Subject: Ceiling fan filter unit for our cleanrooms

We fit out small electronics cleanrooms and need a HEPA fan filter unit: a box with its own fan that draws air from the ceiling void and blows it down through the filter. Dust in our voids is charged, so the inlet needs an ionizing grid that discharges it before it reaches the filter. We expect to buy 1,500 a year at a middle price.

The unit lies on a grid with bays of 1200 x 600 mm between bar centres. The bars are 60 mm wide and carry a soft gasket 6 mm thick. An upstand 10 mm wide runs along each centre line, so nothing may reach outside 1190 x 590 mm. There is 450 mm of height above the bars. Two people lift the unit in, so 40 kg is the limit.

It must take the H13 panels we stock: 1170 x 570 x 69 mm, with flat, undrilled frames, dropping about 110 Pa at 0.45 m/s. We change them with the unit taken down. Our prefilters are 430 x 430 x 21 mm and are changed from above, without tools.

With the prefilter in, we need an average of at least 0.4 m/s over the filter face in normal running and 0.6 m/s as a boost, chosen by hand on the unit. It runs day and night at 0 to 40 °C, on 230 V, 50 Hz, and takes no more than 210 W in all. Each bay has two CEE 7/3 sockets. The ionizer must switch off separately.

Nothing that turns, wears or sheds may sit on the clean side. The outside is wiped with alcohol and must not rust or flake. With the prefilter out, fingers must not reach the fan (ISO 13857). People work underneath all shift, so motor hum must stay out of the ceiling.

The designer's answer:

**What the air asks of the fan**

The filter's free face is about 518 x 1118 mm, or 0.58 m². At 0.6 m/s that is 0.35 m³/s. The clean panel then drops 110 x 0.6 / 0.45 = 147 Pa, and the prefilter, grille and turns add to it. The air power over the panel is 0.35 x 147 = 51 W, so I start from a motor of about 180 W. Whether that covers the other drops and the losses isn't shown yet: the total pressure and the efficiencies of wheel and motor have to be worked out.

The other limits are 450 mm of height, 40 kg, and a panel that can't be drilled.

**Fitting a large, slow wheel into a shallow box**

A four-pole motor on 50 Hz runs below 1500 rpm. At 1350 rpm a wheel 355 mm across has a tip speed of π x 0.355 x 22.5 = 25 m/s. I put the motor inside the wheel: an external-rotor type 135 mm across, which stands 69 mm above the wheel's back plate.

| Choice | Taken | Alternative | Why it loses |
|---|---|---|---|
| Motor position | inside the wheel | behind the wheel | adds about 69 mm: 409 + 69 = 478 mm, over 450 |
| Number of fans | one, 355 mm | two of 251 mm with the same total disc area | the same tip speed needs 1910 rpm, beyond four poles, and two of everything |
| Speed setting | capacitors in series, three-position switch | phase-cut control; electronic motor | the first adds hum and electrical noise, the second costs more |
| Inner structure | aluminium | stainless steel of the same gauge | plate, beam and rails gain about 6 kg: 42 kg, over 40 |
| Filter fixing | clamps that hook under its frame | screws through the frame | the stocked panels are undrilled |

**Getting air into the wheel and down to the filter**

The top is punched with 360 squares of 10 mm at a pitch of 12 mm, so the pattern is 69% open. Under it a bell-mouthed ring with a 250 mm throat dips 4 mm into the wheel's eye, with a running gap of 3 mm that limits backflow.

Seven backward-curved blades throw the air outward. Two curved guides turn the swirl toward the ends of the box. The air falls past the ends of the 600 mm motor plate, partly through a free slot 90 mm long at each end and partly through the perforated baffles beyond it, which spread it.

**Keeping hum out of the ceiling**

The motor stands on a steel carrier on four rubber buffers, 15 mm across and 15 high. Two tongues of the carrier hang in slots with 2 mm of play, less than the ring gap. A folded beam under the motor plate takes the weight of motor and wheel, about 5 kg, to the side rails. It sags 0.06 mm under 49 N over a 500 mm span, which puts its own bounce near 60 Hz, against 22.5 Hz for the fan.

**Sealing so that leaks go the harmless way**

The box is above void pressure, so a leak in a seam, rivet or gasket blows back into the void and not into the room. Everything that turns, and the ionizer, is upstream of the filter. Silicone closes the corner notches of the end panels, and rivets and rivet nuts are of closed types.

The filter's gasket is 12 mm wide and 5 thick, squeezed to 3.5 mm (30%). At 15 kPa it pushes with about 610 N. With 150 N of air pressure and 60 N of filter weight, each of six clamps bears about 137 N. With that load at the middle of the contact, 9.3 mm from the mid-plane of the clamp's upright, the 30 x 1.21 mm upright sees 137 x 9.3 / 7.3 = 175 MPa in bending, under the 205 MPa yield of 304.

**Ionizing grid and prefilter seat**

Three bars lie across a 435 mm square frame over the inlet, each with nine tungsten needles. A bought 4 kV AC supply makes ions of both signs. Inside each bar 3.5 mm of epoxy separates the conductor from the earthed tube. Alumina bushes keep the bare needles 10 mm from it along the surface, and the tips stand about 12 mm above the guard.

The prefilter slides under two lips, in a slot 22.1 mm high, up to two ears on the far wall. With it out, a hand can touch the needles at 4 kV, so the ionizer's mains feed must run through a switch that only a seated prefilter holds closed.

**Pieces and how they are made at 1,500 a year**

Folded sheet suits this number without dedicated tools for large panels. The wheel repays a mould.

| Pieces | Material | Process | What it asks |
|---|---|---|---|
| Shell, end panels, stiffeners | 304, 0.91 mm | turret punch, fold | stock punches, corner reliefs |
| Inlet frame, lips | 304, 0.91 mm | laser, fold, weld | holes clear of bends |
| Control box, motor carrier | 304, 1.52 and 2.28 mm | laser, fold | one bend radius each |
| Filter clamps | 304, 1.21 mm | progressive die | one bend |
| Rails, baffles, motor plate, beam | 5052, 0.91 to 2.28 mm | turret punch, fold | straight bends |
| Air guides; supply plate | 5052, 1.21 and 2.28 mm | laser; guides rolled | one radius, tabs |
| Inlet ring | 5052, 1.52 mm | spun | generous radius |
| Impeller, shroud | PP-GF30 | moulded, welded ultrasonically | draft, root fillets |
| Filter frame | 6063 | extruded, mitred, anodised | even walls |
| Ion bar tubes; conductors | 6063; brass | sawn, drilled | stock sections |
| Gasket | foam | die-cut | one endless frame |

Bought parts include the motor, ionizer supply, filter pack, mains inlet with switch and fuse, rotary switch, capacitor, buffers, needles, cords and fasteners.

**Order of assembly**

1. Rivet the stiffeners to the shell and screw the supply's backing plate under the top. Rivet in ring, rails, baffles and end panels, then lay the silicone.
2. Build the bars and earth grid into the inlet frame and screw it on. Add the supply and the control box.
3. Build the fan on its plate and lift it in from the filter side. The plate is 520 mm wide and passes the 525 mm opening. Eight screws hold it.
4. Wire and earth, then close the box.
5. Pot the filter, add its gasket, press it on and screw on the clamps.

**Check against the brief**

- **Footprint 1190 x 590:** met by the housing, 1175 x 585 over the clamp screws. The middle of the ionizer's spare cord, as tied, lies 43.5 mm in from the end. At 35.5 mm the cord would overhang by about 8 mm, where only 7.5 mm is free.
- **Height 450:** met, about 409 mm from clamp feet to the top of the supply.
- **Mass 40 kg:** about 36 kg as the sum of the pieces drawn; to be summed again with the added stiffeners.
- **Stock panel and prefilter:** met. Six screws release the panel, and a new one needs a gasket stuck on its frame first; the prefilter slides out by hand once the fan's spare cord, which as tied lies in its path, is moved aside.
- **Seal on the grid:** to be tested. The clamp feet stand 1.2 mm below the filter's rim, and the grid's 6 mm gasket must take up that step.
- **0.4 and 0.6 m/s with prefilter:** to be tested. With guard squares of 18.5 mm I estimate 0.45 at low and 0.69 at high. The 10 mm squares drop about 7 and 16 Pa more. If the panel alone had to make up for that, at 110 / 0.45 = 244 Pa per m/s, the air would slow by 0.03 and 0.07 m/s, which leaves 0.42 and 0.62.
- **210 W:** to be tested. The ratings add up to 180 + 10 = 190 W. If the wheel takes more torque than I assume, high speed could draw about 225 W, which is too much. I have to work out that torque before release and, if it is that high, make the blades lower and redo the air sums.
- **230 V, day and night, 0 to 40 °C:** the motor has ball bearings and a thermal protector; endurance is to be tested.
- **Two sockets, separate ionizer switch:** met, with a cord and switch for each.
- **Discharging the dust:** to be tested.
- **Clean side:** met. Only filter media, potting, anodised frame and coated mesh face the room.
- **Alcohol, no rust or flaking:** met for the stainless housing. The bought supply is painted; the paint is to be tested. Wiping strips the oil that keeps blackened steel from rusting, so the supply's nuts are stainless.
- **Finger reach:** met. The guard's 10 mm squares call for 25 mm; the wheel's rim turns about 29 mm behind the guard and the blades about 40 mm. Squares of 18.5 mm would call for 120 mm, and another 80 mm of depth would give 489 mm of height.
- **Live needles:** missed. With the prefilter out they can be touched at 4 kV. The type, place and wiring of the prefilter switch have to be worked out. Until it is in, the unit must be unplugged before the prefilter is drawn.
- **Hum:** missed. I estimate that the flat top rings at 21 to 24 Hz, close to the fan's 22.5 Hz at high speed. The top needs more stiffeners to ring well above that, placed clear of the air guides, which end 8 mm below it; their size has to be worked out, and 4 kg is in hand for them. The hum is then to be tested.
- **Middle price:** not costed.

Two more faults stay open. The tongues limit sliding but not tilt: each degree moves the wheel's eye about 142 x sin 1° = 2.5 mm. A hard knock in transport can therefore bring wheel and ring together. The carrier needs a stop against tilt; until it has one, the unit travels in a padded case and the wheel is turned with a thin stick through the guard before it is plugged in. The inlet frame also stands 0.8 mm off the top on its nut heads, so a little air passes round the prefilter; a foam strip under the frame must close that gap.

The model below still lacks the prefilter switch, the top's added stiffeners, the tilt stop and the foam strip. I won't release it before all four are in.

design.py (build123d, millimetres) builds the pieces and their assembly, and ends with product, the parts list, where each made piece names the folder of its shop programs. Its other words: bodies: what moves as one, the first standing still; joins: how the copies of a body hold; joints: a tree, each at 0 in the pose drawn; holds_by: the pair that keeps a setting, or hand, or load; order: each copy with the way it comes from, and how far; show: about six seconds of the product at work; stands: false if it is held, hung or bolted down; mounted: what a wall, door or bench holds; in_place: wound, tied or threaded where it sits; yearly: how many are made in a year; spec: the ratings, loads, sizes and flows of such a product; harnesses: wires and cables with their ends, holds and runs, cut to length. Part 1 of 2:

FILE: design.py
"""Stainless HEPA fan filter unit, 1175 x 575, with an ionizing grid over its inlet."""

from math import cos, pi, radians, sin

from build123d import *


# Sizes are in the unit's own frame: origin in the middle of the top plate, y along it, z against the air.
THIN, MEDIUM, THICK, HEAVY = 0.91, 1.21, 1.52, 2.28  # sheet gauges; inside bend radius one thickness
NUT_HOLE, NUT_HEAD, NUT_FOLD = {4: 6, 5: 7}, {4: 0.8, 5: 1}, 1.2  # closed rivet nuts, so that no thread leaks
RIVET_HOLE, M4_CLEAR, CLINCH_HOLE, M5_CLEAR, M6_CLEAR, GLAND_HOLE = 3.3, 4.5, 5.4, 5.5, 6.6, 12.2
SEAM = 0.25  # between flanges that meet
TAG_T = 0.8  # ring terminals

# Housing
LENGTH, WIDTH = 1175, 575
HEIGHT, FLANGE, BEAD = 230, 25, 6
GUARD_PITCH, GUARD_HOLE, GUARD_CELLS, GUARD_REACH = 12, 10, 22, 128  # squares over 10 would let fingers reach the wheel
END_RIVET_X, END_RIVET_IN = (-275, -183, -61, 61, 183, 275), 7
CORNER_RIVET_Z = (-20, -115, -210)
STIFFENER_Y, STIFFENER_ROWS, STIFFENER_PITCH = 303, 40, 137
STIFFENER_L, STIFFENER_W, HAT_W, HAT_H = 566, 56, 24, 14
RAIL_L, RAIL_W, RAIL_H, RAIL_RIVET_UP, RAIL_RIVET_Y = 840, 51, 60, (16, 50), (-400, -240, -80, 80, 240, 400)
BAFFLE_L, BAFFLE_Y, BAFFLE_LEG, BAFFLE_RIVET_Y, BAFFLE_RIVET_IN = 190, 485, 20, 410, 18
PERF_D, PERF_PITCH, PERF_COUNT = 10, 16, (30, 10)

# Fan
RING_D, RING_PCD, THROAT_D, BELL_R = 390, 370, 250, 18
RING_H, RING_GAP, RING_LAP = 32, 3, 4
WHEEL_D, WHEEL_T, HUB_PLAY, SHROUD_H, SHROUD_R, SHROUD_T = 355, 3, 0.4, 20, 22, 3
BLADES, BLADE_R, BLADE_CENTRE, BLADE_ARC = 7, 230, 132, (132, 159)  # 24 degrees in, 35 out
BLADE_H, BLADE_RISE, BLADE_ROOT, DRAFT, WELD_DEPTH, LIMITER_D = 82, 9, 3.6, 0.6, 1, 7
GUIDE_R, GUIDE_CENTRE, GUIDE_ARC, GUIDE_TABS, GUIDE_H = 220, (12, 20), (-100, 10), (-95, -70, -45, -20, 5), 170
TAB_W, TAB_HOLE = 5, 5.5
ROTOR_D, ROTOR_R, DISH_D, BOSS_D = 135, 9, 110, 36
ROTOR_H, ROTOR_FLANGE_D, ROTOR_FLANGE_T, ROTOR_PCD = 80, 176, 8, 158
STATOR_D, STATOR_H, STATOR_PCD, MOTOR_GAP = 124, 18, 90, 1.5
CARRIER, BUFFER_PITCH, BUFFER_D, BUFFER_H, BUFFER_PLATE = 160, 140, 15, 15, 1.5
SNUB_W, SNUB_L, SNUB_X, SNUB_PLAY = 14, 25, 88, 2
DECK_W, DECK_L, DECK_LEG, BEAM_W, BEAM_LEG = 520, 600, 20, 170, 30
DECK_SCREW_X, BEAM_SCREW_Y, DECK_SCREW_Y = 250, 65, 270
LEAD_X, LEAD_Y, LEAD_Z, CLIP_Y, CLIP_REACH = 42, 60, 8, (155, 235), 11.5

# Filter: 1170 x 570 x 69 panel; its underside is the FFU face on the ceiling grid
FILTER_L, FILTER_W, FILTER_H = 1170, 570, 69
PROFILE_W, PROFILE_RIM, PROFILE_WALL = 18, 26, 1.4
KEY_LEG, KEY_T, KEY_PLAY, POTTING_T = 30, 2, 0.3, 6
PLEATS, PLEAT_H, MEDIA_T = 315, 50, 0.4
MESH_T, MESH_CELL, MESH_STRAND = 0.6, (40, 80), 2
GASKET_W, GASKET_T, GASKET_IN, GASKET_GAP = 12, 5, 5, 3.5  # soft foam, 15 kPa; the clamps hold it at 30% squeeze
CLAMP_W, CLAMP_FOOT, CLAMP_LAP, CLAMP_R, CLAMP_SCREW_UP, CLAMP_Y = 30, 14, 28, 3, 18, (-480, 0, 480)

# Inlet frame and ionizing grid
FRAME, FRAME_Y, FRAME_H, FRAME_RIM, FRAME_FOOT = 435, -14, 60, 17, 16
FRAME_SCREW_X, FRAME_SCREW_OUT = 200, 9  # a driver passes the cable boot
LIP_L, LIP_W, LIP_H, LIP_LAP = 155, 12, 23, 20  # a prefilter 21 thick slides under the lips
STOP_W, STOP_H = 15, 8  # two ears of the far wall stop it
BAR_PITCH, BAR_Z, TUBE_D, TUBE_WALL = 135, 30, 14, 1.5
ROD_D, ROD_OFF, ROD_Z, CROSS_X, CROSS_L, TAP_DEPTH = 8, 20, 24, -186, 326, 10
LINK_D, LINK_X, LINK_L, ENTRY_X, ENTRY_Z = 10, -174, 296, -186, 30
BOOT_D, BOOT_TIP, BOOT_L, BOOT_STRAIGHT, BOOT_BEND = 19, 10.5, 58, 22, 28
LINK_BORE, CONDUCTOR_D, SET_BACK = 4.2, 4, 8
BUSH_D, BUSH_L, BUSH_START, BUSH_PLAY = 6, 12, 3, 0.1  # 10 or more from a bare pin to earthed metal
SEAT_D, SEAT_L, PLUG_L, PLUG_HEAD, PLUG_CHAMFER, PLUG_TIGHT = 12, 12, 14, 3, 0.5, 0.04
PIN_D, PIN_L, PIN_PAST, PIN_TIGHT, PINS, PIN_PITCH = 2, 20, 1, 0.02, 9, 38

# Control box
BOX, BOX_H, BOX_AT, SKIRT, LID_PLAY = 150, 70, (-154, 362), 17, 0.15
BOX_TAB, BOX_SCREW_X, BOX_SCREW_Y, LID_SCREW_Z = 16, (-60, 83), 58, 60
INLET_CUT, INLET_Z = (27.5, 47.5), 38  # IEC 60320 C14 inlet with switch and fuse
KNOB_X, KNOB_Z, SELECTOR_HOLE, SELECTOR_TAB = 46, 40, 10.3, 8.5
SHAFT_FLAT, LUG_REACH, LUG_BACK, LUG_PITCH = 4.5, 20, 12, 6  # the live lugs stand over 8 off the earthed wall
SPEEDS, DETENT = 3, 60
BOARD, BOARD_T, BOARD_AT, BOARD_HOLES, STANDOFF_H = (110, 54), 1.6, (12, -42), (101, 45), 8
CAPACITOR_AT, CAPACITOR_EAR, GLAND_AT = (-5, 51), 31, (36, 22)
EARTH_STUDS = [(-58, 34), (62, 40)]

# Ionizer supply, cords and labels
SUPPLY, SUPPLY_BASE, SUPPLY_AT = (144, 108, 104), (178, 122, 2), (128, 453)
SUPPLY_STUDS, SUPPLY_PLATE, COVER_T, COVER_LIP = (164, 106), (222, 162), 1.2, 1.5
SUPPLY_SCREWS = [(-60, -71), (60, -71), (-60, 71), (60, 71), (-101, 0), (101, 0)]
RATING_PLATE, SERIAL_PLATE, SERIAL_AT, COVER_SCREW_AT = (112, 80, 0.8), (62, 40, 0.8), (29, 38), (45, 95)
OUTPUT_AT, POST_AT, LAMP_AT, FUSE_AT, TOGGLE_AT, CORD_AT = (-25, 50), (-2, 36), (-3, 80), (25, 40), (30, 80), (40, 18)
OUTPUT_L, POST_L, CORD_BUSH_L, TOGGLE_PIVOT, TOGGLE_THROW = 18, 10, 5, 4, 26
CORD_D, MAINS_PLUG_T, MAINS_PLUG_L, COUPLER_T, COUPLER_L = 6.8, 34, 55, 18, 60
HANK, COIL, STRANDS, BUNDLE_D = (98, 34, 10), (68, 46), 3, 15
FILM, NOTICE, NOTICE_Y, STICKER, STICKER_AT = 0.2, (113, 77), -410, (35, 26), (255, 571)
WARNING = [(-51, 48), (0, -39), (51, 48)]

# Worked out
SPAN = FRAME - 2 * THIN
EYE_D = THROAT_D + 2 * (THICK + RING_GAP)
SHROUD_Z = -THIN - RING_H + RING_LAP - SHROUD_H
WHEEL_Z = SHROUD_Z - BLADE_H
ROTOR_Z = WHEEL_Z - WHEEL_T - ROTOR_FLANGE_T
MOTOR_Z = ROTOR_Z - MOTOR_GAP - STATOR_H
DECK_Z = MOTOR_Z - HEAVY - BUFFER_H
RAIL_Z = DECK_Z + NUT_HEAD[5]
FILTER_Z = -HEIGHT - GASKET_GAP - FILTER_H
PACK_W, PACK_L = (size - 2 * (PROFILE_W + POTTING_T) for size in (FILTER_W, FILTER_L))
TROUGH_H = FILTER_H - 2 * PROFILE_WALL
TUBE_L, CORE_L = SPAN - 2 * PLUG_HEAD, SPAN - 2 * (PLUG_HEAD + SEAT_L)
LINK_RISE = BUSH_START + BUSH_L + LINK_D / 2
PIN_X = [(k - PINS // 2) * PIN_PITCH for k in range(PINS)]
BAR_Y = (-BAR_PITCH, 0, BAR_PITCH)
ROD_Y = [y + side * ROD_OFF for y in BAR_Y for side in (-1, 1)]
BOX_WALL = BOX / 2 - THICK - LID_PLAY

UP, DOWN, LEFT, RIGHT, NEAR, FAR = (0, 0, 1), (0, 0, -1), (-1, 0, 0), (1, 0, 0), (0, -1, 0), (0, 1, 0)
ON, UNDER = (Align.CENTER, Align.CENTER, Align.MIN), (Align.CENTER, Align.CENTER, Align.MAX)
BOTH = [Rot(0, 0, 0), Rot(0, 0, 180)]


def facing(normal, *point):
    return Plane(point, z_dir=normal).location


def grid(*pitches_and_counts):
    return GridLocations(*pitches_and_counts).local_locations


def circle(d, count, start=0):
    return PolarLocations(d / 2, count, start).local_locations


def each(frames, places):
    return [frame * place for frame in frames for place in places]


# Places
UNIT = Pos(0, 0, LENGTH / 2) * Rot(90, 0, 0)
ENDS = each(BOTH, [Pos(0, -LENGTH / 2)])
STIFFENERS = each(BOTH, [Pos(0, -STIFFENER_Y)])
RAILS = each(BOTH, [Pos(WIDTH / 2 - THIN, 0, RAIL_Z)])
BAFFLES = each(BOTH, [Pos(0, -BAFFLE_Y, RAIL_Z)])
MOTOR_FOOT, DECK, PANEL, INLET_FRAME = Pos(0, 0, MOTOR_Z), Pos(0, 0, DECK_Z), Pos(0, 0, FILTER_Z), Pos(0, FRAME_Y, NUT_HEAD[4])
CONTROL, IONIZER = Pos(*BOX_AT, NUT_HEAD[4]), Pos(*SUPPLY_AT)
OUTPUT, POST, LAMP, FUSE, TOGGLE, CORD_BUSH = (Plane((COVER_LIP - SUPPLY[0] / 2, *spot), NEAR, LEFT).location
                                               for spot in (OUTPUT_AT, POST_AT, LAMP_AT, FUSE_AT, TOGGLE_AT, CORD_AT))
CLAMPS = each(BOTH, [Pos(WIDTH / 2 + NUT_HEAD[4], y, -HEIGHT) for y in CLAMP_Y])
FRAME_SIDES = [INLET_FRAME * turn * Pos(FRAME / 2, 0) for turn in BOTH]
FRAME_ENDS = [INLET_FRAME * turn * Pos(0, FRAME / 2) for turn in BOTH]
BARS = [INLET_FRAME * Pos(0, y, BAR_Z) for y in BAR_Y]
LINK = INLET_FRAME * Pos(LINK_X, 0, BAR_Z + LINK_RISE) * Rot(0, 0, 90)
CROSS = INLET_FRAME * Pos(CROSS_X, 0, ROD_Z - ROD_D) * Rot(0, 0, 90)
LONG_EDGES = [PANEL * turn * Pos(FILTER_W / 2, 0) * Rot(0, 0, 90) for turn in BOTH]
SHORT_EDGES = [PANEL * turn * Pos(0, -FILTER_L / 2) for turn in BOTH]
MAINS = Plane((-BOX / 2, 0, INLET_Z), NEAR, LEFT).location
SELECTOR = Plane((KNOB_X, BOX_WALL - THICK, KNOB_Z), LEFT, FAR).location
ENTRY = Plane((ENTRY_X, 0, ENTRY_Z), RIGHT, FAR).location
SUPPLY_PLUG = IONIZER * Plane((-84, (SUPPLY[1] + MAINS_PLUG_T) / 2, 78), UP, RIGHT).location
FAN_PLUG = Plane((-22, (MAINS_PLUG_T - LENGTH) / 2, 25), UP, LEFT).location
COUPLER = Plane((80, (COUPLER_T - LENGTH) / 2, 90), UP, LEFT).location
GLAND = Pos(*BOX_AT) * facing(DOWN, *GLAND_AT, -THIN)

# Spare cable: twelve points round each loop, with a tie at the first and at the seventh
CLOCK = [k * pi / 6 for k in range(1, 13)]
EIGHT = [Pos(-HANK[0] * sin(a), HANK[1] * sin(2 * a), -HANK[2] * cos(a)) for a in CLOCK]
OVAL = [Pos(-COIL[0] * sin(a), -COIL[1] * cos(a)) for a in CLOCK]
LOOPS = [[place.position for place in each([Pos(*centre) * Rot(0, 0, tilt)], figure)]
         for centre, tilt, figure in (((72, 272, 36), 25, OVAL), ((10, 544, 44), 7, EIGHT), ((-12, -534, 64), 174, EIGHT))]
TIES = [Plane(loop[k], (loop[k + 1] - loop[k - 1]).cross(Vector(UP)), loop[k + 1] - loop[k - 1]).location for loop in LOOPS for k in (0, 6)]

# Hole patterns, each in the frame of the piece that carries it
GUARD = [cell for cell in grid(GUARD_PITCH, GUARD_PITCH, GUARD_CELLS, GUARD_CELLS) if cell.position.length < GUARD_REACH]
END_RIVETS = [Pos(x, END_RIVET_IN) for x in END_RIVET_X]
CORNER_RIVETS = [facing(side, side[0] * WIDTH / 2, END_RIVET_IN, z) for side in (LEFT, RIGHT) for z in CORNER_RIVET_Z]
STIFFENER_RIVETS = grid(STIFFENER_PITCH, STIFFENER_ROWS, 5, 2)
RING_RIVETS = circle(RING_PCD, 6, 30)
RAIL_RIVETS = [facing(RIGHT, THIN, y, z) for y in RAIL_RIVET_Y for z in RAIL_RIVET_UP]
BAFFLE_RIVETS = [facing(DOWN, side * DECK_SCREW_X, BAFFLE_Y - BAFFLE_RIVET_Y, -THIN) for side in (-1, 1)]
BAFFLE_END_RIVETS = [facing(side, side[0] * WIDTH / 2, BAFFLE_RIVET_IN, RAIL_Z - BAFFLE_LEG / 2) for side in (LEFT, RIGHT)]
BEAM_SCREWS, DECK_SCREWS = (grid(2 * DECK_SCREW_X, 2 * y, 2, 2) for y in (BEAM_SCREW_Y, DECK_SCREW_Y))
MOTOR_SCREWS, WHEEL_SCREWS = circle(STATOR_PCD, 4, 45), circle(ROTOR_PCD, 6)
BLADE_PLACES, GUIDE_PLACES = circle(2 * BLADE_CENTRE, BLADES), each(BOTH, [Pos(*GUIDE_CENTRE)])
BUFFERS = grid(BUFFER_PITCH, BUFFER_PITCH, 2, 2)
GUIDE_HOLES = each(GUIDE_PLACES, [Rot(0, 0, a) * Pos(GUIDE_R, 0) for a in GUIDE_TABS])
CLIP_SCREWS = [Pos(LEAD_X + CLIP_REACH, y) for y in CLIP_Y]
FOOT_SCREWS = [Pos(side * FRAME_SCREW_X, FRAME_SCREW_OUT) for side in (-1, 1)]
GRID_SCREWS = [facing(RIGHT, 0, y, BAR_Z) for y in BAR_Y] + [facing(RIGHT, 0, y, ROD_Z) for y in ROD_Y]
BUSHES = [facing(DOWN, x, 0, -BUSH_START) for x in PIN_X] + [Pos(LINK_X, 0, BUSH_START)]
BOX_SCREWS = [Pos(x, side * BOX_SCREW_Y) for x in BOX_SCREW_X for side in (-1, 1)]
TOP_NUTS = each([CONTROL], BOX_SCREWS) + each(FRAME_ENDS, FOOT_SCREWS)
PLATE_SCREWS, PLATE_STUDS = [Pos(*screw) for screw in SUPPLY_SCREWS], grid(*SUPPLY_STUDS, 2, 2)
COVER_SCREWS = each(BOTH, [facing(FAR, side * COVER_SCREW_AT[0], SUPPLY[1] / 2, COVER_SCREW_AT[1]) for side in (-1, 1)])
CLAMP_SCREW = [facing(RIGHT, 0, 0, CLAMP_SCREW_UP)]
LID_SCREWS = each(BOTH, [facing(FAR, 0, BOX_WALL, LID_SCREW_Z)])
STANDOFFS = each([Pos(*BOARD_AT)], grid(*BOARD_HOLES, 2, 2))
BOX_STUDS = [Pos(CAPACITOR_AT[0] - CAPACITOR_EAR, CAPACITOR_AT[1]), *[Pos(*stud) for stud in EARTH_STUDS]]


def strip(t, *points, radius=None):
    """Section of sheet with square bends: the points lie on one face, and the metal to the left of them."""
    face = [Vector(point) for point in points]
    legs = [(b - a).normalized() for a, b in zip(face, face[1:])]
    back = [p + Vector(UP).cross(a + b) * t for p, a, b in zip(face, [Vector(), *legs], [*legs, Vector()])]
    with BuildSketch() as section:
        Polygon(*face, *back[::-1], align=None)
        for a, b, *corners in zip(legs, legs[1:], face[1:], back[1:]):
            outside, inside = corners if a.cross(b).Z > 0 else corners[::-1]
            fillet(section.vertices().sort_by_distance(inside)[0], radius or t)
            fillet(section.vertices().sort_by_distance(outside)[0], (radius or t) + t)
    return section.sketch


def pierce(places, d):
    with Locations(*places):
        Cylinder(d / 2, 3 * HEAVY, mode=Mode.SUBTRACT)


def channel(length, width, leg, t):
    """Along x; its back lies on z = 0 and its legs point down."""
    with BuildPart() as folded:
        with BuildSketch(Plane.YZ):
            add(strip(t, (width / 2, -leg), (width / 2, 0), (-width / 2, 0), (-width / 2, -leg)))
        extrude(amount=length / 2, both=True)
    return folded.part


# ---- Housing


def make_shell():
    x = WIDTH / 2
    with BuildPart() as shell:
        with BuildSketch(Plane.XZ):
            add(strip(THIN, (x - FLANGE, -HEIGHT), (x, -HEIGHT), (x, 0), (-x, 0), (-x, -HEIGHT), (FLANGE - x, -HEIGHT)))
        extrude(amount=LENGTH / 2, both=True)
        pierce(each(ENDS, END_RIVETS + CORNER_RIVETS + BAFFLE_END_RIVETS) + each(STIFFENERS, STIFFENER_RIVETS), RIVET_HOLE)
        pierce(each(RAILS, RAIL_RIVETS) + RING_RIVETS, RIVET_HOLE)
        pierce([GLAND], GLAND_HOLE)
        pierce(TOP_NUTS + each(CLAMPS, CLAMP_SCREW), NUT_HOLE[4])
        pierce(each([IONIZER], PLATE_SCREWS + PLATE_STUDS), M4_CLEAR)
        with Locations(*GUARD):
            Box(GUARD_HOLE, GUARD_HOLE, 4 * THIN, mode=Mode.SUBTRACT)
    return shell.part


def make_end_panel():
    x, low, high = WIDTH / 2 - THIN, 2 * THIN + SEAM - HEIGHT, -3 * THIN - SEAM
    with BuildPart() as panel:
        with BuildSketch(Plane.XY.offset(low)):
            add(strip(THIN, (-x, FLANGE), (-x, 0), (x, 0), (x, FLANGE)))
        extrude(amount=high - low)
        with BuildSketch(Plane.YZ):
            add(strip(THIN, (FLANGE, -THIN), (0, -THIN), (0, low)))
        extrude(amount=x - 2 * THIN - SEAM, both=True)
        with BuildSketch(Plane.YZ):  # sealing flange, flush with the shell's
            add(strip(THIN, (0, high), (0, -HEIGHT), (FLANGE, -HEIGHT)))
        extrude(amount=WIDTH / 2 - FLANGE - SEAM, both=True)
        pierce(END_RIVETS + CORNER_RIVETS + BAFFLE_END_RIVETS, RIVET_HOLE)
    return panel.part


def make_end_seal():  # the same silicone is wiped into the four butt seams of the sealing flange
    """Bead of silicone round the inside of an end panel; it closes the four corner notches."""
    width, height, floor = WIDTH - 2 * THIN, HEIGHT - 2 * THIN, Plane((0, THIN, -HEIGHT / 2), LEFT, FAR)
    with BuildPart() as seal:
        with BuildSketch(floor), Locations((0, -THIN / 2)):
            Rectangle(width - 2 * THIN, height - THIN)
        extrude(amount=THIN)
        with BuildSketch(floor.offset(THIN)):
            RectangleRounded(width, height, THIN)
        extrude(amount=BEAD / 2 - THIN)
        with Locations(floor):
            Box(width - 2 * BEAD, height - 2 * BEAD, 2 * BEAD, mode=Mode.SUBTRACT)
        add(make_end_panel(), mode=Mode.SUBTRACT)
    return seal.part


def make_stiffener():
    brim, hat = STIFFENER_W / 2, HAT_W / 2 - THIN
    with BuildPart() as stiffener:
        with BuildSketch(Plane.YZ):
            add(strip(THIN, (brim, 0), (hat, 0), (hat, -HAT_H), (-hat, -HAT_H), (-hat, 0), (-brim, 0)))
        extrude(amount=STIFFENER_L / 2, both=True)
        pierce(STIFFENER_RIVETS, RIVET_HOLE)
    return stiffener.part


def make_side_rail():
    screw_x = DECK_SCREW_X - WIDTH / 2 + THIN
    with BuildPart() as rail:
        with BuildSketch(Plane.XZ):
            add(strip(HEAVY, (-RAIL_W, 0), (0, 0), (0, RAIL_H)))
        extrude(amount=RAIL_L / 2, both=True)
        pierce(RAIL_RIVETS + [Pos(screw_x, side * BAFFLE_RIVET_Y) for side in (-1, 1)], RIVET_HOLE)
        pierce([Pos(screw_x, side * y) for y in (BEAM_SCREW_Y, DECK_SCREW_Y) for side in (-1, 1)], NUT_HOLE[5])
    return rail.part


def make_baffle():
    """Spreads the air, and braces the rails sideways against an end panel."""
    x, y, corner = WIDTH / 2 - 2 * THIN, BAFFLE_L / 2, 2 * THIN + SEAM
    with BuildPart() as baffle:
        for plane, across, along in ((Plane.XZ, x, y), (Plane.YZ, y, x)):
            with BuildSketch(plane):
                add(strip(THIN, (across, -BAFFLE_LEG), (across, 0), (-across, 0), (-across, -BAFFLE_LEG)))
            extrude(amount=along - corner, both=True)
        pierce(BAFFLE_RIVETS + each([BAFFLES[0].inverse() * ENDS[0]], BAFFLE_END_RIVETS), RIVET_HOLE)
        pierce(grid(PERF_PITCH, PERF_PITCH, *PERF_COUNT), PERF_D)
    return baffle.part


# ---- Fan


def bell(throat_d, outer_d, height, radius, t):
    """Flared ring: the flange lies on z = 0 and the neck rises from it."""
    throat, outer = throat_d / 2, outer_d / 2
    with BuildPart() as ring:
        with BuildSketch(Plane.XZ):
            add(strip(t, (throat, height), (throat, 0), (outer, 0), radius=radius - t))
        revolve(axis=Axis.Z)
    return ring.part


def make_inlet_ring():
    with BuildPart() as ring:
        add(bell(THROAT_D, RING_D, RING_H, BELL_R, THICK))
        pierce(RING_RIVETS, RIVET_HOLE)
    return ring.part


def make_impeller():
    """Back plate and backward-curved blades in one moulding; the blades' tips follow the shroud."""
    with BuildPart() as wheel:
        with BuildSketch(), Locations(*BLADE_PLACES):
            SlotArc(Edge.make_circle(BLADE_R, Plane.XY, *BLADE_ARC), BLADE_ROOT)
        extrude(amount=BLADE_H + BLADE_RISE, taper=DRAFT)
        with BuildSketch(Plane.XZ) as tips:
            with Locations((EYE_D / 2 + WELD_DEPTH, BLADE_H + WELD_DEPTH)):
                Rectangle(WHEEL_D / 2, BLADE_H, align=Align.MIN)
            fillet(tips.vertices(), SHROUD_R - WELD_DEPTH)
        revolve(axis=Axis.Z, mode=Mode.SUBTRACT)
        with BuildSketch():
            Circle(WHEEL_D / 2)
        extrude(amount=-WHEEL_T, taper=DRAFT)
        fillet([edge for edge in wheel.edges().filter_by_position(Axis.Z, -0.1, 0.1) if not edge.is_closed], WHEEL_T / 2)
        Hole((ROTOR_D + HUB_PLAY) / 2)
        with Locations(*WHEEL_SCREWS):
            Hole(LIMITER_D / 2)
    return wheel.part


def make_shroud():  # the energy directors in its grooves are drawn melted
    with BuildPart() as shroud:
        add(bell(EYE_D, WHEEL_D, 2 * SHROUD_R, SHROUD_R, SHROUD_T))
        split(bisect_by=Plane.XY.offset(SHROUD_H), keep=Keep.BOTTOM)
        with Locations((0, 0, -BLADE_H)):  # grooves for the blades' tips
            add(make_impeller(), mode=Mode.SUBTRACT)
    return shroud.part


def make_air_guide():
    """Rolled sheet that stands on z = 0 round the centre of its arc, with tabs for plug welds."""
    tab_arc = TAB_W / radians(GUIDE_R)
    with BuildPart() as guide:
        with BuildSketch(Plane.XZ.rotated((0, 0, GUIDE_ARC[0]))), Locations((GUIDE_R, GUIDE_H / 2)):
            Rectangle(MEDIUM, GUIDE_H)
        revolve(axis=Axis.Z, revolution_arc=GUIDE_ARC[1] - GUIDE_ARC[0])
        for angle in GUIDE_TABS:
            with BuildSketch(Plane.XZ.rotated((0, 0, angle - tab_arc / 2))), Locations((GUIDE_R, 0)):
                Rectangle(MEDIUM, 2 * THICK)
            revolve(axis=Axis.Z, revolution_arc=tab_arc)
    return guide.part


def make_motor_carrier():
    """Stands on four rubber buffers, against hum."""
    with BuildPart() as carrier:
        with BuildSketch():
            RectangleRounded(CARRIER, CARRIER, (CARRIER - BUFFER_PITCH) / 2)
        extrude(amount=-HEAVY)
        add(channel(SNUB_W, 2 * SNUB_X + HEAVY, SNUB_L, HEAVY), rotation=(0, 0, 90))
        pierce(MOTOR_SCREWS, M6_CLEAR)
        pierce(BUFFERS, M4_CLEAR)
    return carrier.part


def carrier_holes():
    pierce(BUFFERS, M4_CLEAR)
    with GridLocations(2 * SNUB_X, 0, 2, 1):
        Box(round(HEAVY + 2 * SNUB_PLAY, 1), SNUB_W + 2 * SNUB_PLAY, 3 * HEAVY, mode=Mode.SUBTRACT)


def make_motor_beam():
    with BuildPart() as beam:
        add(channel(DECK_W, BEAM_W, BEAM_LEG, HEAVY))
        carrier_holes()
        pierce(BEAM_SCREWS, M5_CLEAR)
    return beam.part


def make_motor_plate():
    with BuildPart() as plate:
        add(channel(DECK_W, DECK_L, DECK_LEG, THICK))
        carrier_holes()
        pierce(BEAM_SCREWS + DECK_SCREWS, M5_CLEAR)
        pierce(GUIDE_HOLES, TAB_HOLE)
        pierce(CLIP_SCREWS, M4_CLEAR)
    return plate.part


def make_motor_stator():
    with BuildPart() as stator:
        Cylinder(STATOR_D / 2, STATOR_H, align=ON)
        Cylinder(51, STATOR_H + 68, align=ON)  # the encapsulated winding, inside the rotor
        with Locations(facing(FAR, LEAD_X, LEAD_Y, LEAD_Z)):
            Cylinder(6, 30, align=UNDER)
        with Locations(*MOTOR_SCREWS):
            Cylinder(3, 16, align=ON, mode=Mode.SUBTRACT)
    return stator.part


def make_motor_rotor():
    with BuildPart() as rotor:
        Cylinder(ROTOR_D / 2, ROTOR_H, align=ON)
        fillet(rotor.edges().sort_by(Axis.Z)[-1], ROTOR_R)
        Cylinder(ROTOR_FLANGE_D / 2, ROTOR_FLANGE_T, align=ON)
        with Locations((0, 0, ROTOR_H)):
            Cone(DISH_D / 2 - 4, DISH_D / 2, 4, align=UNDER, mode=Mode.SUBTRACT)
            Cone(BOSS_D / 2, BOSS_D / 2 - 3, 4, align=UNDER)
            Cylinder(9, 1.5, align=UNDER, mode=Mode.SUBTRACT)
        Cylinder(51.05, 68.05 - MOTOR_GAP, align=ON, mode=Mode.SUBTRACT)
        with Locations(*WHEEL_SCREWS):
            Hole(2.5)
    return rotor.part


# ---- Filter


def filter_section():
    """Hollow profile with grooves for the keys and a trough for the potting; x runs inward from its outside."""
    wall, rib = PROFILE_WALL, PROFILE_WALL + KEY_T + KEY_PLAY
    with BuildSketch() as section:
        Rectangle(PROFILE_RIM, FILTER_H, align=Align.MIN)
        with Locations((wall, wall), (PROFILE_W, wall)):
            Rectangle(PROFILE_W - 2 * wall, TROUGH_H, align=Align.MIN, mode=Mode.SUBTRACT)
        with Locations((rib, wall), (rib, FILTER_H - wall - KEY_T)):
            Rectangle(wall, KEY_T, align=Align.MIN)
    return section.sketch


def filter_length(length):
    half, rim = length / 2, PROFILE_RIM
    with BuildPart() as side:
        with BuildSketch(Plane.YZ):
            add(filter_section())
        extrude(amount=half, both=True)
        with BuildSketch():
            Polygon((-half, 0), (half, 0), (half - rim, rim), (rim - half, rim), align=None)
        extrude(amount=FILTER_H, mode=Mode.INTERSECT)
    return side.part


def make_filter_side():
    return filter_length(FILTER_L)


def make_filter_end():
    return filter_length(FILTER_W)


def make_corner_key():
    with BuildPart() as key:
        with BuildSketch():
            Rectangle(KEY_LEG, KEY_T, align=Align.MIN)
            Rectangle(KEY_T, KEY_LEG, align=Align.MIN)
        extrude(amount=TROUGH_H - KEY_PLAY)
    return key.part


def make_filter_clamp():
    """Screwed to a long wall; its foot hooks under the frame of a standard 1170 x 570 x 69 panel."""
    low = FILTER_Z + HEIGHT
    with BuildPart() as clamp:
        with BuildSketch(Plane.XZ):
            add(strip(MEDIUM, (0, CLAMP_LAP), (0, low), (-CLAMP_FOOT, low)))
        extrude(amount=CLAMP_W / 2, both=True)
        fillet(clamp.edges().filter_by(Axis.Z).group_by(Axis.X)[0] + clamp.edges().filter_by(Axis.X).group_by(Axis.Z)[-1], CLAMP_R)
        pierce(CLAMP_SCREW, M4_CLEAR)
    return clamp.part


def potting(length):  # the pack's edge ends at the resin's face
    with BuildPart() as resin:
        Box(length, POTTING_T, TROUGH_H, align=(Align.CENTER, Align.MIN, Align.MIN))
    return resin.part


def make_side_potting():
    return potting(FILTER_L - 2 * PROFILE_W)


def make_end_potting():
    return potting(PACK_W)


def make_hepa_pack():  # without the hot-melt beads that space the pleats
    step = (PACK_L - MEDIA_T) / (2 * PLEATS)
    folds = [((k - PLEATS) * step, PLEAT_H * (k % 2)) for k in range(2 * PLEATS + 1)]
    crease = MEDIA_T * PLEAT_H / step
    lower = [(y, min(z, PLEAT_H - crease)) for y, z in folds]
    upper = [(y, max(z, crease)) for y, z in reversed(folds)]
    with BuildPart() as pack:
        with BuildSketch(Plane.YZ):
            Polygon(*lower, *upper, align=None)
            with Locations((folds[0][0], PLEAT_H / 2), (folds[-1][0], PLEAT_H / 2)):
                Rectangle(MEDIA_T, PLEAT_H)
        extrude(amount=PACK_W / 2, both=True)
    return pack.part


def make_face_mesh():
    across, along = int(PACK_W // MESH_CELL[0]), int(PACK_L // MESH_CELL[1])
    x, y = MESH_CELL[0] / 2 - MESH_STRAND / 2, MESH_CELL[1] / 2 - MESH_STRAND
    diamond = Wire.make_polygon([(x, 0), (0, y), (-x, 0), (0, -y)])
    cells = grid(*MESH_CELL, across, along) + grid(*MESH_CELL, across - 1, along - 1)
    with BuildPart() as mesh:
        extrude(Face(Wire.make_rect(PACK_W, PACK_L), [diamond.moved(cell) for cell in cells]), MESH_T, UP)
    return mesh.part


def make_gasket():  # drawn at its free thickness
    width, length = FILTER_W - 2 * GASKET_IN, FILTER_L - 2 * GASKET_IN
    with BuildPart() as gasket:
        with BuildSketch():
            RectangleRounded(width, length, GASKET_W + 3)
            RectangleRounded(width - 2 * GASKET_W, length - 2 * GASKET_W, 3, mode=Mode.SUBTRACT)
        extrude(amount=GASKET_T)
    return gasket.part


# ---- Inlet frame and ionizing grid


def make_frame_side():
    with BuildPart() as side:
        with BuildSketch(Plane.XZ):
            add(strip(THIN, (0, 0), (0, FRAME_H), (-FRAME_RIM, FRAME_H)))
        extrude(amount=SPAN / 2, both=True)
        pierce(GRID_SCREWS, M4_CLEAR)
    return side.part


def make_frame_end():
    with BuildPart() as end:
        with BuildSketch(Plane.YZ):
            add(strip(THIN, (FRAME_FOOT, THIN), (0, THIN), (0, FRAME_H - 2 * THIN - SEAM)))
        extrude(amount=FRAME / 2, both=True)
        with BuildSketch(Plane.YZ):
            add(strip(THIN, (0, FRAME_H / 2), (0, FRAME_H), (-FRAME_RIM, FRAME_H)))
        extrude(amount=FRAME / 2 - FRAME_RIM - SEAM, both=True)
        pierce(FOOT_SCREWS, M4_CLEAR)
    return end.part


def make_frame_cable_end():
    with BuildPart() as end:
        add(make_frame_end())
        with BuildSketch(Plane.XZ), Locations((0, FRAME_H)), GridLocations(FRAME - STOP_W, 0, 2, 1):
            RectangleRounded(STOP_W, 2 * STOP_H, STOP_H / 4)
        extrude(amount=THIN)
        pierce([ENTRY], GLAND_HOLE)
    return end.part


def make_prefilter_lip():
    with BuildPart() as lip:
        with BuildSketch(Plane.XZ):
            add(strip(THIN, (0, -LIP_LAP), (0, LIP_H), (-LIP_W, LIP_H)))
        extrude(amount=LIP_L / 2, both=True)
        fillet(lip.edges().filter_by(Axis.Z).group_by(Axis.X)[0], LIP_W / 3)
    return lip.part


def rod(length, tapped):
    """Bright drawn bar, 400 MPa proof."""
    with BuildPart() as bar:
        Cylinder(ROD_D / 2, length, rotation=(0, 90, 0))
        with Locations(*[facing(end, end[0] * length / 2, 0, 0) for end in tapped]):
            Hole(2, TAP_DEPTH)
            Hole(1.65, TAP_DEPTH + 2)
    return bar.part


def make_earth_rod():
    return rod(SPAN, (LEFT, RIGHT))


def make_cross_rod():
    return rod(CROSS_L, (RIGHT,))


def drilled_tube(d, bore, length, hole, below, above):
    """Tube or rod along x, with cross holes as far as its axis from below and from above."""
    with BuildPart() as tube:
        with BuildSketch(Plane.YZ):
            Circle(d / 2)
            if bore:
                Circle(bore / 2, mode=Mode.SUBTRACT)
        extrude(amount=length / 2, both=True)
        for places, align in ((below, UNDER), (above, ON)):
            for x in places:
                with Locations((x, 0)):
                    Cylinder(hole / 2, d, align=align, mode=Mode.SUBTRACT)
    return tube.part


def make_bar_tube():
    with BuildPart() as tube:
        add(drilled_tube(TUBE_D, TUBE_D - 2 * TUBE_WALL, TUBE_L, BUSH_D + BUSH_PLAY, PIN_X, [LINK_X]))
        with Locations(*each(BOTH, [facing(RIGHT, TUBE_L / 2, 0, 0)])):  # reamed seats of the end plugs
            Hole(SEAT_D / 2, SEAT_L)
    return tube.part


def make_bar_core():
    """Epoxy, cast in the tube round the conductor, the pins and their bushes."""
    with BuildPart() as core:
        add(drilled_tube(TUBE_D - 2 * TUBE_WALL, 0, CORE_L, PIN_D, PIN_X, [LINK_X]))
        Cylinder(CONDUCTOR_D / 2, CORE_L - 2 * SET_BACK, rotation=(0, 90, 90), mode=Mode.SUBTRACT)
        with Locations(*BUSHES):
            Cylinder(BUSH_D / 2, BUSH_L, align=ON, mode=Mode.SUBTRACT)
    return core.part


def make_bar_conductor():
    holes = [LINK_X, *PIN_X]
    return drilled_tube(CONDUCTOR_D, 0, CORE_L - 2 * SET_BACK, PIN_D - PIN_TIGHT, holes, holes)


def make_link_sleeve():
    return drilled_tube(LINK_D, LINK_BORE, LINK_L, PIN_D, BAR_Y, [])


def make_link_conductor():
    return drilled_tube(CONDUCTOR_D, 0, LINK_L - 2 * SET_BACK, PIN_D - PIN_TIGHT, BAR_Y, BAR_Y)


def make_end_plug():
    with BuildPart() as plug:
        Cylinder(TUBE_D / 2, PLUG_HEAD, align=ON)
        Cylinder((SEAT_D + PLUG_TIGHT) / 2, PLUG_L, align=ON)
        chamfer(plug.edges().sort_by(Axis.Z)[-1], PLUG_CHAMFER)
        Hole(2)
    return plug.part


def make_emitter_pin():
    with BuildPart() as pin:
        Cylinder(PIN_D / 2, PIN_L - 3, align=UNDER)
        with Locations((0, 0, -PIN_L)):
            Cone(0.05, PIN_D / 2, 3, align=ON)
    return pin.part


# ---- Control box and ionizer supply


def make_control_box():
    x, y, top, corner = BOX / 2, BOX_WALL, BOX_H - 2 * THICK, 2 * THICK + SEAM
    with BuildPart() as box:
        with BuildSketch(Plane.YZ.offset(corner - x)):
            add(strip(THICK, (-y, top), (-y, 0), (y, 0), (y, top)))
        extrude(amount=BOX_WALL + x - corner)
        with BuildSketch(Plane.XZ):
            add(strip(THICK, (-x, top), (-x, 0), (0, 0)))
        extrude(amount=y - corner, both=True)
        with BuildSketch(Plane.XY.offset(corner + THICK)):  # above the bends the walls close the corners
            with Locations((corner - x, y - THICK / 2), (corner - x, THICK / 2 - y)):
                Rectangle(2 * THICK, THICK)
        extrude(amount=top - corner - THICK)
        with BuildSketch(Plane.YZ.offset(-x)) as wall:  # the inlet's wall rises to the lid and follows its bends
            with Locations((0, corner + THICK)):
                Rectangle(2 * y, top - corner - LID_PLAY, align=(Align.CENTER, Align.MIN))
            fillet(wall.vertices().group_by(Axis.Y)[-1], THICK - LID_PLAY)
        extrude(amount=THICK)
        with Locations(*[(BOX_SCREW_X[1] - BOX_TAB / 2, side * BOX_SCREW_Y) for side in (-1, 1)]):
            Box(2 * BOX_TAB, BOX_TAB, THICK, align=ON)
        with Locations(MAINS):
            Box(*INLET_CUT, 4 * THICK, mode=Mode.SUBTRACT)
        pierce([SELECTOR], SELECTOR_HOLE)
        pierce([SELECTOR * Pos(SELECTOR_TAB, 0)], 3)
        pierce(BOX_SCREWS, M4_CLEAR)
        pierce(STANDOFFS, 4.2)
        pierce(BOX_STUDS, 4)
        pierce([Pos(*GLAND_AT)], 24)
        pierce([CONTROL.inverse() * Pos(-STIFFENER_PITCH, STIFFENER_Y + STIFFENER_ROWS / 2)], 9)  # clears a rivet's head
        pierce(LID_SCREWS, CLINCH_HOLE)
    return box.part


def make_control_lid():
    x, low, corner = BOX / 2, THICK + 2 * SEAM - BOX_H, 2 * THICK + SEAM
    with BuildPart() as lid:
        with BuildSketch(Plane.YZ.offset(-x)):
            add(strip(THICK, (x, -SKIRT), (x, 0), (-x, 0), (-x, -SKIRT)))
        extrude(amount=BOX - corner)
        with BuildSketch(Plane.XZ):
            add(strip(THICK, (x, low), (x, 0), (0, 0)))
        extrude(amount=x - corner, both=True)
        with Locations((x - THICK / 2, 0, low)):  # below its bend the wall widens to bear on the box's walls
            Box(THICK, BOX, -low - corner - THICK, align=ON)
        pierce(each([Pos(0, 0, -BOX_H)], LID_SCREWS), M4_CLEAR)
    return lid.part


def make_speed_board():
    with BuildPart() as board:
        Box(*BOARD, BOARD_T, align=ON)
        pierce(grid(*BOARD_HOLES, 2, 2), 3.2)
    return board.part


def make_supply_plate():
    """Backs the thin top under the ionizer supply; only the heads of its six screws show."""
    with BuildPart() as plate:
        with BuildSketch():
            RectangleRounded(*SUPPLY_PLATE, 5)
        extrude(amount=-HEAVY)
        pierce(PLATE_SCREWS, CLINCH_HOLE)
        pierce(PLATE_STUDS, 4)
    return plate.part


def make_ionizer_supply():
    length, width, height = SUPPLY
    with BuildPart() as supply:
        Box(*SUPPLY, align=ON)
        fillet(supply.edges().filter_by(Axis.X).group_by(Axis.Z)[-1], 2.5)
        with GridLocations(length, 0, 2, 1):  # the cover stands past both end walls
            Box(2 * COVER_LIP, width - 2 * COVER_T, height - COVER_T, align=ON, mode=Mode.SUBTRACT)
        Box(*SUPPLY_BASE, align=ON)
        pierce(PLATE_STUDS, M4_CLEAR)
        with Locations(*COVER_SCREWS):
            Hole(2, 8)
        with Locations(CORD_BUSH):
            Cone(7, 5.5, CORD_BUSH_L, align=ON)
        with Locations(TOGGLE):  # the switch's nut and bush
            add(make_nut(6, 10, 2))
            Cylinder(3.2, 6, align=ON)
            Cylinder(2.3, 6, align=ON, mode=Mode.SUBTRACT)
    return supply.part


def make_supply_toggle():
    with BuildPart() as lever:
        Sphere(2.25)
        Cone(1.1, 1.7, 12, align=ON)
        fillet(lever.edges().sort_by(Axis.Z)[-1], 1.2)
    return lever.part


def fluted(d, length, flutes):
    with BuildPart() as grip:
        Cylinder(d / 2, length, align=ON)
        chamfer(grip.edges().sort_by(Axis.Z)[-1], 1)
        with PolarLocations(d / 2 + 0.3, flutes):
            Hole(1)
    return grip.part


def make_supply_output():
    """High-voltage socket: panel nut, coupling nut and cable cone."""
    with BuildPart() as socket:
        add(make_nut(8, 18, 4))
        add(fluted(16, OUTPUT_L - 6, 16))
        Cone(7, 3.5, OUTPUT_L, align=ON)
    return socket.part


def make_supply_earth_post():
    with BuildPart() as post:
        Cylinder(5, 1, align=ON)
        add(make_nut(3, 7, 4))
        Cylinder(2, POST_L, align=ON)
        with Locations((0, 0, POST_L / 2)):
            add(fluted(10, 4, 10))
    return post.part


def make_supply_fuse_cap():
    with BuildPart() as cap:
        Cylinder(9.5, 3, align=ON)
        add(fluted(17, 16, 14))
        with Locations((0, 0, 16)):  # coin slot
            Box(11, 1.6, 4, mode=Mode.SUBTRACT)
    return cap.part


def make_supply_lamp():
    with BuildPart() as lamp:
        Cylinder(6, 14, align=ON)
        fillet(lamp.edges().sort_by(Axis.Z)[-1], 4.5)
        Cone(8, 7, 5, align=ON)
    return lamp.part


def make_name_plate(length, width, t):
    with BuildPart() as plate:
        with BuildSketch():
            RectangleRounded(length, width, 2)
        extrude(amount=t)
    return plate.part


def make_mains_inlet():
    pins = [(-7, -15.5), (7, -15.5), (0, -11.5)]
    with BuildPart() as inlet:
        with BuildSketch():
            RectangleRounded(31, 51.5, 2)
        extrude(amount=3)
        with BuildSketch():
            RectangleRounded(INLET_CUT[0] - 0.4, INLET_CUT[1] - 0.4, 2.3)
        extrude(amount=-24)
        with BuildSketch(Plane.XY.offset(3)), Locations((0, -13.5)):
            Polygon((-12.3, -8.3), (12.3, -8.3), (12.3, 3.3), (7.3, 8.3), (-7.3, 8.3), (-12.3, 3.3), align=None)
        extrude(amount=-16.5, mode=Mode.SUBTRACT)
        with Locations(*[(x, y, -14) for x, y in pins]):
            Box(2, 4, 15.5, align=ON)
        with Locations(*[(x, y, -24) for x, y in pins + [(x, y) for x in (-4, 4) for y in (10.5, 17.5)]]):
            Box(0.8, 4.8, 16)
        with Locations((0, 14, 3)):  # the rocker's well
            Box(19.2, 13, 18, mode=Mode.SUBTRACT)
        with BuildSketch(Plane.XZ):  # snaps
            Polygon((13.25, -1.6), (13.25, -8.5), (14.75, -1.6), align=None)
            mirror(about=Plane.YZ)
        extrude(amount=4, both=True)
        with BuildSketch(Plane.XY.offset(3)), Locations((0, 0.3)):  # fuse drawer
            Rectangle(24, 8)
            Rectangle(23, 7, mode=Mode.SUBTRACT)
        extrude(amount=-1.5, mode=Mode.SUBTRACT)
    return inlet.part


def make_rocker():
    with BuildPart() as rocker:
        with BuildSketch(Plane.XZ):
            Polygon((-8.2, -3), (8.2, -3), (8.8, 3.2), (0, 1.8), (-8.8, 3.2), align=None)
        extrude(amount=6.3, both=True)
    return rocker.part


def make_speed_switch():
    with BuildPart() as body:
        Cylinder(12, 15, align=UNDER)
        Cylinder(5, 7, align=ON)
        Box(18, 14, 15, align=(Align.CENTER, Align.MAX, Align.MAX))
        with Locations((0, -LUG_REACH / 2, -LUG_BACK)), GridLocations(LUG_PITCH, 0, SPEEDS, 1):
            Box(2.2, LUG_REACH, 0.5)
        with Locations((SELECTOR_TAB, 0)):
            Cylinder(1.4, 1.5, align=ON)
        with Locations((0, 0, -1.5)):
            Cylinder(3.06, 9, align=ON, mode=Mode.SUBTRACT)
    return body.part


def make_switch_shaft():
    with BuildPart() as shaft:
        with Locations((0, 0, 15)):
            Cylinder(3, 16.4, align=UNDER)
            with Locations((0, SHAFT_FLAT)):
                Box(6, 6, 8, align=UNDER, mode=Mode.SUBTRACT)
    return shaft.part


def make_knob():
    with BuildPart() as knob:
        Cylinder(10, 16, align=ON)
        chamfer(knob.edges().sort_by(Axis.Z)[-1], 0.8)
        with Locations((0, 0, 3)), PolarLocations(10.25, 20, 9):
            Cylinder(1.2, 13, align=ON, mode=Mode.SUBTRACT)
        Cylinder(8, 5, align=ON, mode=Mode.SUBTRACT)
        with BuildSketch():
            Circle(2.98)
            with Locations((0, SHAFT_FLAT)):
                Rectangle(6, 6, mode=Mode.SUBTRACT)
        extrude(amount=13, mode=Mode.SUBTRACT)
        with Locations((0, 5, 16)):  # pointer
            Box(1.2, 6, 0.8, mode=Mode.SUBTRACT)
    return knob.part


def make_capacitor():
    with BuildPart() as case:
        Box(50, 37, 25, align=ON)
        fillet(case.edges().filter_by(Axis.Y), 1)
        with BuildSketch(), Locations((-28, 0)):
            RectangleRounded(16, 12, 4)
        extrude(amount=2.5)
        pierce([Pos(-CAPACITOR_EAR, 0)], 4.3)
    return case.part


# ---- Labels, left blank


def make_notice_label():
    with BuildPart() as label:
        with BuildSketch():
            RectangleRounded(*NOTICE, 1)
        extrude(amount=FILM)
    return label.part


def make_warning_label():
    with BuildPart() as label:
        with BuildSketch() as outline:
            Polygon(*WARNING, align=None)
            fillet(outline.vertices(), 1)
        extrude(amount=FILM)
    return label.part


def make_test_sticker():
    with BuildPart() as label:
        with BuildSketch():
            Ellipse(STICKER[0] / 2, STICKER[1] / 2)
        extrude(amount=FILM)
    return label.part


# ---- Standard parts


def make_rivet(grip):
    with BuildPart() as rivet:
        with BuildSketch(Plane.XZ):
            Polygon((0, 0.4), (0, -grip - 4), (1.6, -grip - 3.2), (2.3, -grip - 1.2), (2.3, -grip), (1.6, -grip), (1.6, 0),
                    (3.35, 0), (3.35, 0.45), (2.2, 1.05), (1, 1.3), (1, 0.4), align=None)
        revolve(axis=Axis.Z)
    return rivet.part


def make_rivet_nut(d, grip):
    """Closed end, as set; the top of its head lies on z = 0."""
    r, head = NUT_HOLE[d] / 2, -NUT_HEAD[d]
    back, fold = head - grip, head - grip - NUT_FOLD
    with BuildPart() as nut:
        with BuildSketch(Plane.XZ):
            Polygon((0, 0), (0, fold - d - 6), (r, fold - d - 6), (r, fold), (1.35 * r, fold), (1.35 * r, back), (r, back),
                    (r, head), (r + 1.5, head), (r + 1.5, 0), align=None)
        revolve(axis=Axis.Z)
        CounterBoreHole(d / 2, d / 2 + 0.3, -fold, d + 5 - fold)
    return nut.part


def make_screw(d, length):
    head_d, head_h = {3: (5.6, 2.4), 4: (8, 3.1), 5: (9.5, 3.7), 6: (12, 4.6)}[d]  # ISO 7045
    with BuildPart() as screw:
        Cylinder(head_d / 2, head_h, align=ON)
        fillet(screw.edges().sort_by(Axis.Z)[-1], 0.55 * head_h)
        Cylinder(d / 2, length, align=UNDER)
        with Locations(Pos(0, 0, head_h), Pos(0, 0, head_h) * Rot(0, 0, 90)):
            Box(d, d / 5, head_h, mode=Mode.SUBTRACT)
    return screw.part


def make_nut(d, across_flats, height):
    with BuildPart() as nut:
        with BuildSketch():
            RegularPolygon(across_flats / 2, 6, major_radius=False)
            Circle(d / 2, mode=Mode.SUBTRACT)
        extrude(amount=height)
    return nut.part


def make_lock_nut():
    with BuildPart() as nut:
        add(make_nut(4, 7, 3.2))
        Cylinder(3.3, 5, align=ON)
        Hole(2)
    return nut.part


def make_hex_screw():
    with BuildPart() as screw:
        add(make_nut(4, 7, 2.8))
        with Locations((0, 0, -8)):
            Cylinder(2, 8 + 2.8, align=ON)
    return screw.part


def make_round(d, length, bore=0):
    """Studs, dowels, standoffs, sleeves and bushes."""
    with BuildPart() as part:
        Cylinder(d / 2, length, align=ON)
        if bore:
            Hole(bore / 2)
    return part.part


def make_clinch_nut():
    with BuildPart() as nut:
        Cylinder(3.95, 2, align=ON)
        Cylinder(2.7, 0.9, align=UNDER)
        Hole(2)
    return nut.part


def make_gland():
    with BuildPart() as gland:
        Cylinder(6, 16)
        add(make_nut(CORD_D, 15, 3.5))
        with Locations((0, 0, 5.5)):
            add(make_nut(CORD_D, 15, 10.5))
        with Locations((0, 0, 16)):
            Cone(7.5, 6, 6, align=ON)
        Hole(CORD_D / 2)
    return gland.part


def along_boot(part):
    radius = (BOOT_L - BOOT_STRAIGHT) / radians(BOOT_BEND)
    return Pos(radius, 0, BOOT_STRAIGHT) * Rot(0, part * BOOT_BEND, 0) * Pos(-radius, 0)


def make_cable_boot():
    """Smooth taper on an M12 shank; the cable bends its tip aside."""
    waist = BOOT_D - (BOOT_D - BOOT_TIP) * BOOT_STRAIGHT / BOOT_L
    with BuildPart() as boot:
        Cylinder(6, 8, align=UNDER)
        Cone(BOOT_D / 2, waist / 2, BOOT_STRAIGHT, align=ON)
        Hole(CORD_D / 2)
        for first, last, mode in ((waist, BOOT_TIP, Mode.ADD), (CORD_D, CORD_D, Mode.SUBTRACT)):
            for part in (0, 1 / 3, 2 / 3, 1):
                with BuildSketch(along_boot(part)):
                    Circle((first + part * (last - first)) / 2)
            loft(mode=mode)
    return boot.part


def make_buffer_rubber():
    return make_round(BUFFER_D, BUFFER_H - 2 * BUFFER_PLATE)


def make_buffer_stud():
    with BuildPart() as stud:
        Cylinder(BUFFER_D / 2 - 0.3, BUFFER_PLATE, align=ON)
        Cylinder(2, 10, align=UNDER)
    return stud.part


def make_mains_plug():
    """CEE 7/7."""
    with BuildPart() as plug:
        with BuildSketch(Plane.XZ):
            Polygon((0, 0), (18.4, 0), (18.4, 17.5), (19, 17.5), (19, 22), (9, 38), (6.4, 38), (5, MAINS_PLUG_L), (0, MAINS_PLUG_L), align=None)
        revolve(axis=Axis.Z)
        Box(40, MAINS_PLUG_T, MAINS_PLUG_L, align=ON, mode=Mode.INTERSECT)
        with GridLocations(0, MAINS_PLUG_T, 1, 2):  # earth contacts
            Box(4, 2, 17.5, align=ON, mode=Mode.SUBTRACT)
        with GridLocations(19, 0, 2, 1):
            Cylinder(2.4, 19, align=UNDER)
    return plug.part


def make_coupler():
    """IEC 60320 C13."""
    with BuildPart() as coupler:
        Box(23, 15.5, 18, align=ON)
        chamfer(coupler.edges().filter_by(Axis.Z).group_by(Axis.Y)[0], 4.7)
        with Locations((-7, 2), (7, 2), (0, -2)):
            Box(2.5, 4.8, 16, align=ON, mode=Mode.SUBTRACT)
        with BuildSketch(Plane.XY.offset(18)):
            RectangleRounded(26, COUPLER_T, 4)
        extrude(amount=26)
        with Locations((0, 0, COUPLER_L)):
            Cone(7, 5, 16, align=UNDER)
    return coupler.part


def make_cable_tie():
    with BuildPart() as tie:
        Cylinder(BUNDLE_D / 2 + 0.8, 2.5)
        with Locations((0, BUNDLE_D / 2 + 1.8)):
            Box(5, 3.6, 4.7)
        Hole(BUNDLE_D / 2)
    return tie.part


def make_cable_clip():
    with BuildPart() as clip:
        with BuildSketch(Plane.XZ):
            Rectangle(CLIP_REACH + 5, 2.4, align=Align.MIN)
            with Locations((0, 4.7)):
                Circle(4.7)
                Circle(3.5, mode=Mode.SUBTRACT)
        extrude(amount=5, both=True)
        pierce([Pos(CLIP_REACH, 0)], 4.4)
    return clip.part


def on(frame, places, lift=0):
    """The places of a pattern in the standing product, lifted along their own axes."""
    return [UNIT * place * Pos(0, 0, lift) for place in each(frame if isinstance(frame, list) else [frame], places)]

RIVETS = {
    "Stiffener rivet": on(STIFFENERS, STIFFENER_RIVETS),
    "Ring rivet": on(Pos(), RING_RIVETS),
    "Rail rivet": on(RAILS, RAIL_RIVETS),
    "Baffle rivet": on(BAFFLES, BAFFLE_RIVETS),
    "End rivet": on(ENDS, END_RIVETS + CORNER_RIVETS),
    "Baffle end rivet": on(ENDS, BAFFLE_END_RIVETS),
}
FROM_BELOW = DECK * Rot(180, 0, 0)

if __name__ == "__main__":
    rivet, ring_rivet, rail_rivet, baffle_rivet = (make_rivet(THIN + t) for t in (THIN, THICK, HEAVY, 2 * THIN))
    m3x6, m4x8, m4x10 = make_screw(3, 6), make_screw(4, 8), make_screw(4, 10)
    m5x10, m5x14, m6x16 = make_screw(5, 10), make_screw(5, 14), make_screw(6, 16)
    nut, gland_nut, rivet_nut, rail_nut = make_lock_nut(), make_nut(12, 18, 5), make_rivet_nut(4, THIN), make_rivet_nut(5, HEAVY)
    stud, standoff, feed_pin = make_round(4, 10), make_round(4.2, STANDOFF_H, 3), make_round(PIN_D, LINK_RISE + 2 * PIN_PAST)
    limiter, bush, seal = make_round(LIMITER_D, WHEEL_T, M5_CLEAR), make_round(BUSH_D, BUSH_L, PIN_D + BUSH_PLAY), make_end_seal()
    end_panel, stiffener, rail, baffle = make_end_panel(), make_stiffener(), make_side_rail(), make_baffle()
    clamp, buffer_rubber, buffer_stud = make_filter_clamp(), make_buffer_rubber(), make_buffer_stud()
    guide, frame_side, lip = make_air_guide(), make_frame_side(), make_prefilter_lip()
    filter_side, filter_end, key = make_filter_side(), make_filter_end(), make_corner_key()
    side_potting, end_potting = make_side_potting(), make_end_potting()
    earth_rod, tube, core, conductor = make_earth_rod(), make_bar_tube(), make_bar_core(), make_bar_conductor()
    plug, pin, clinch_nut = make_end_plug(), make_emitter_pin(), make_clinch_nut()
    key_x, trough = FILTER_W / 2 - PROFILE_WALL, [Pos(0, PROFILE_W, PROFILE_WALL)]
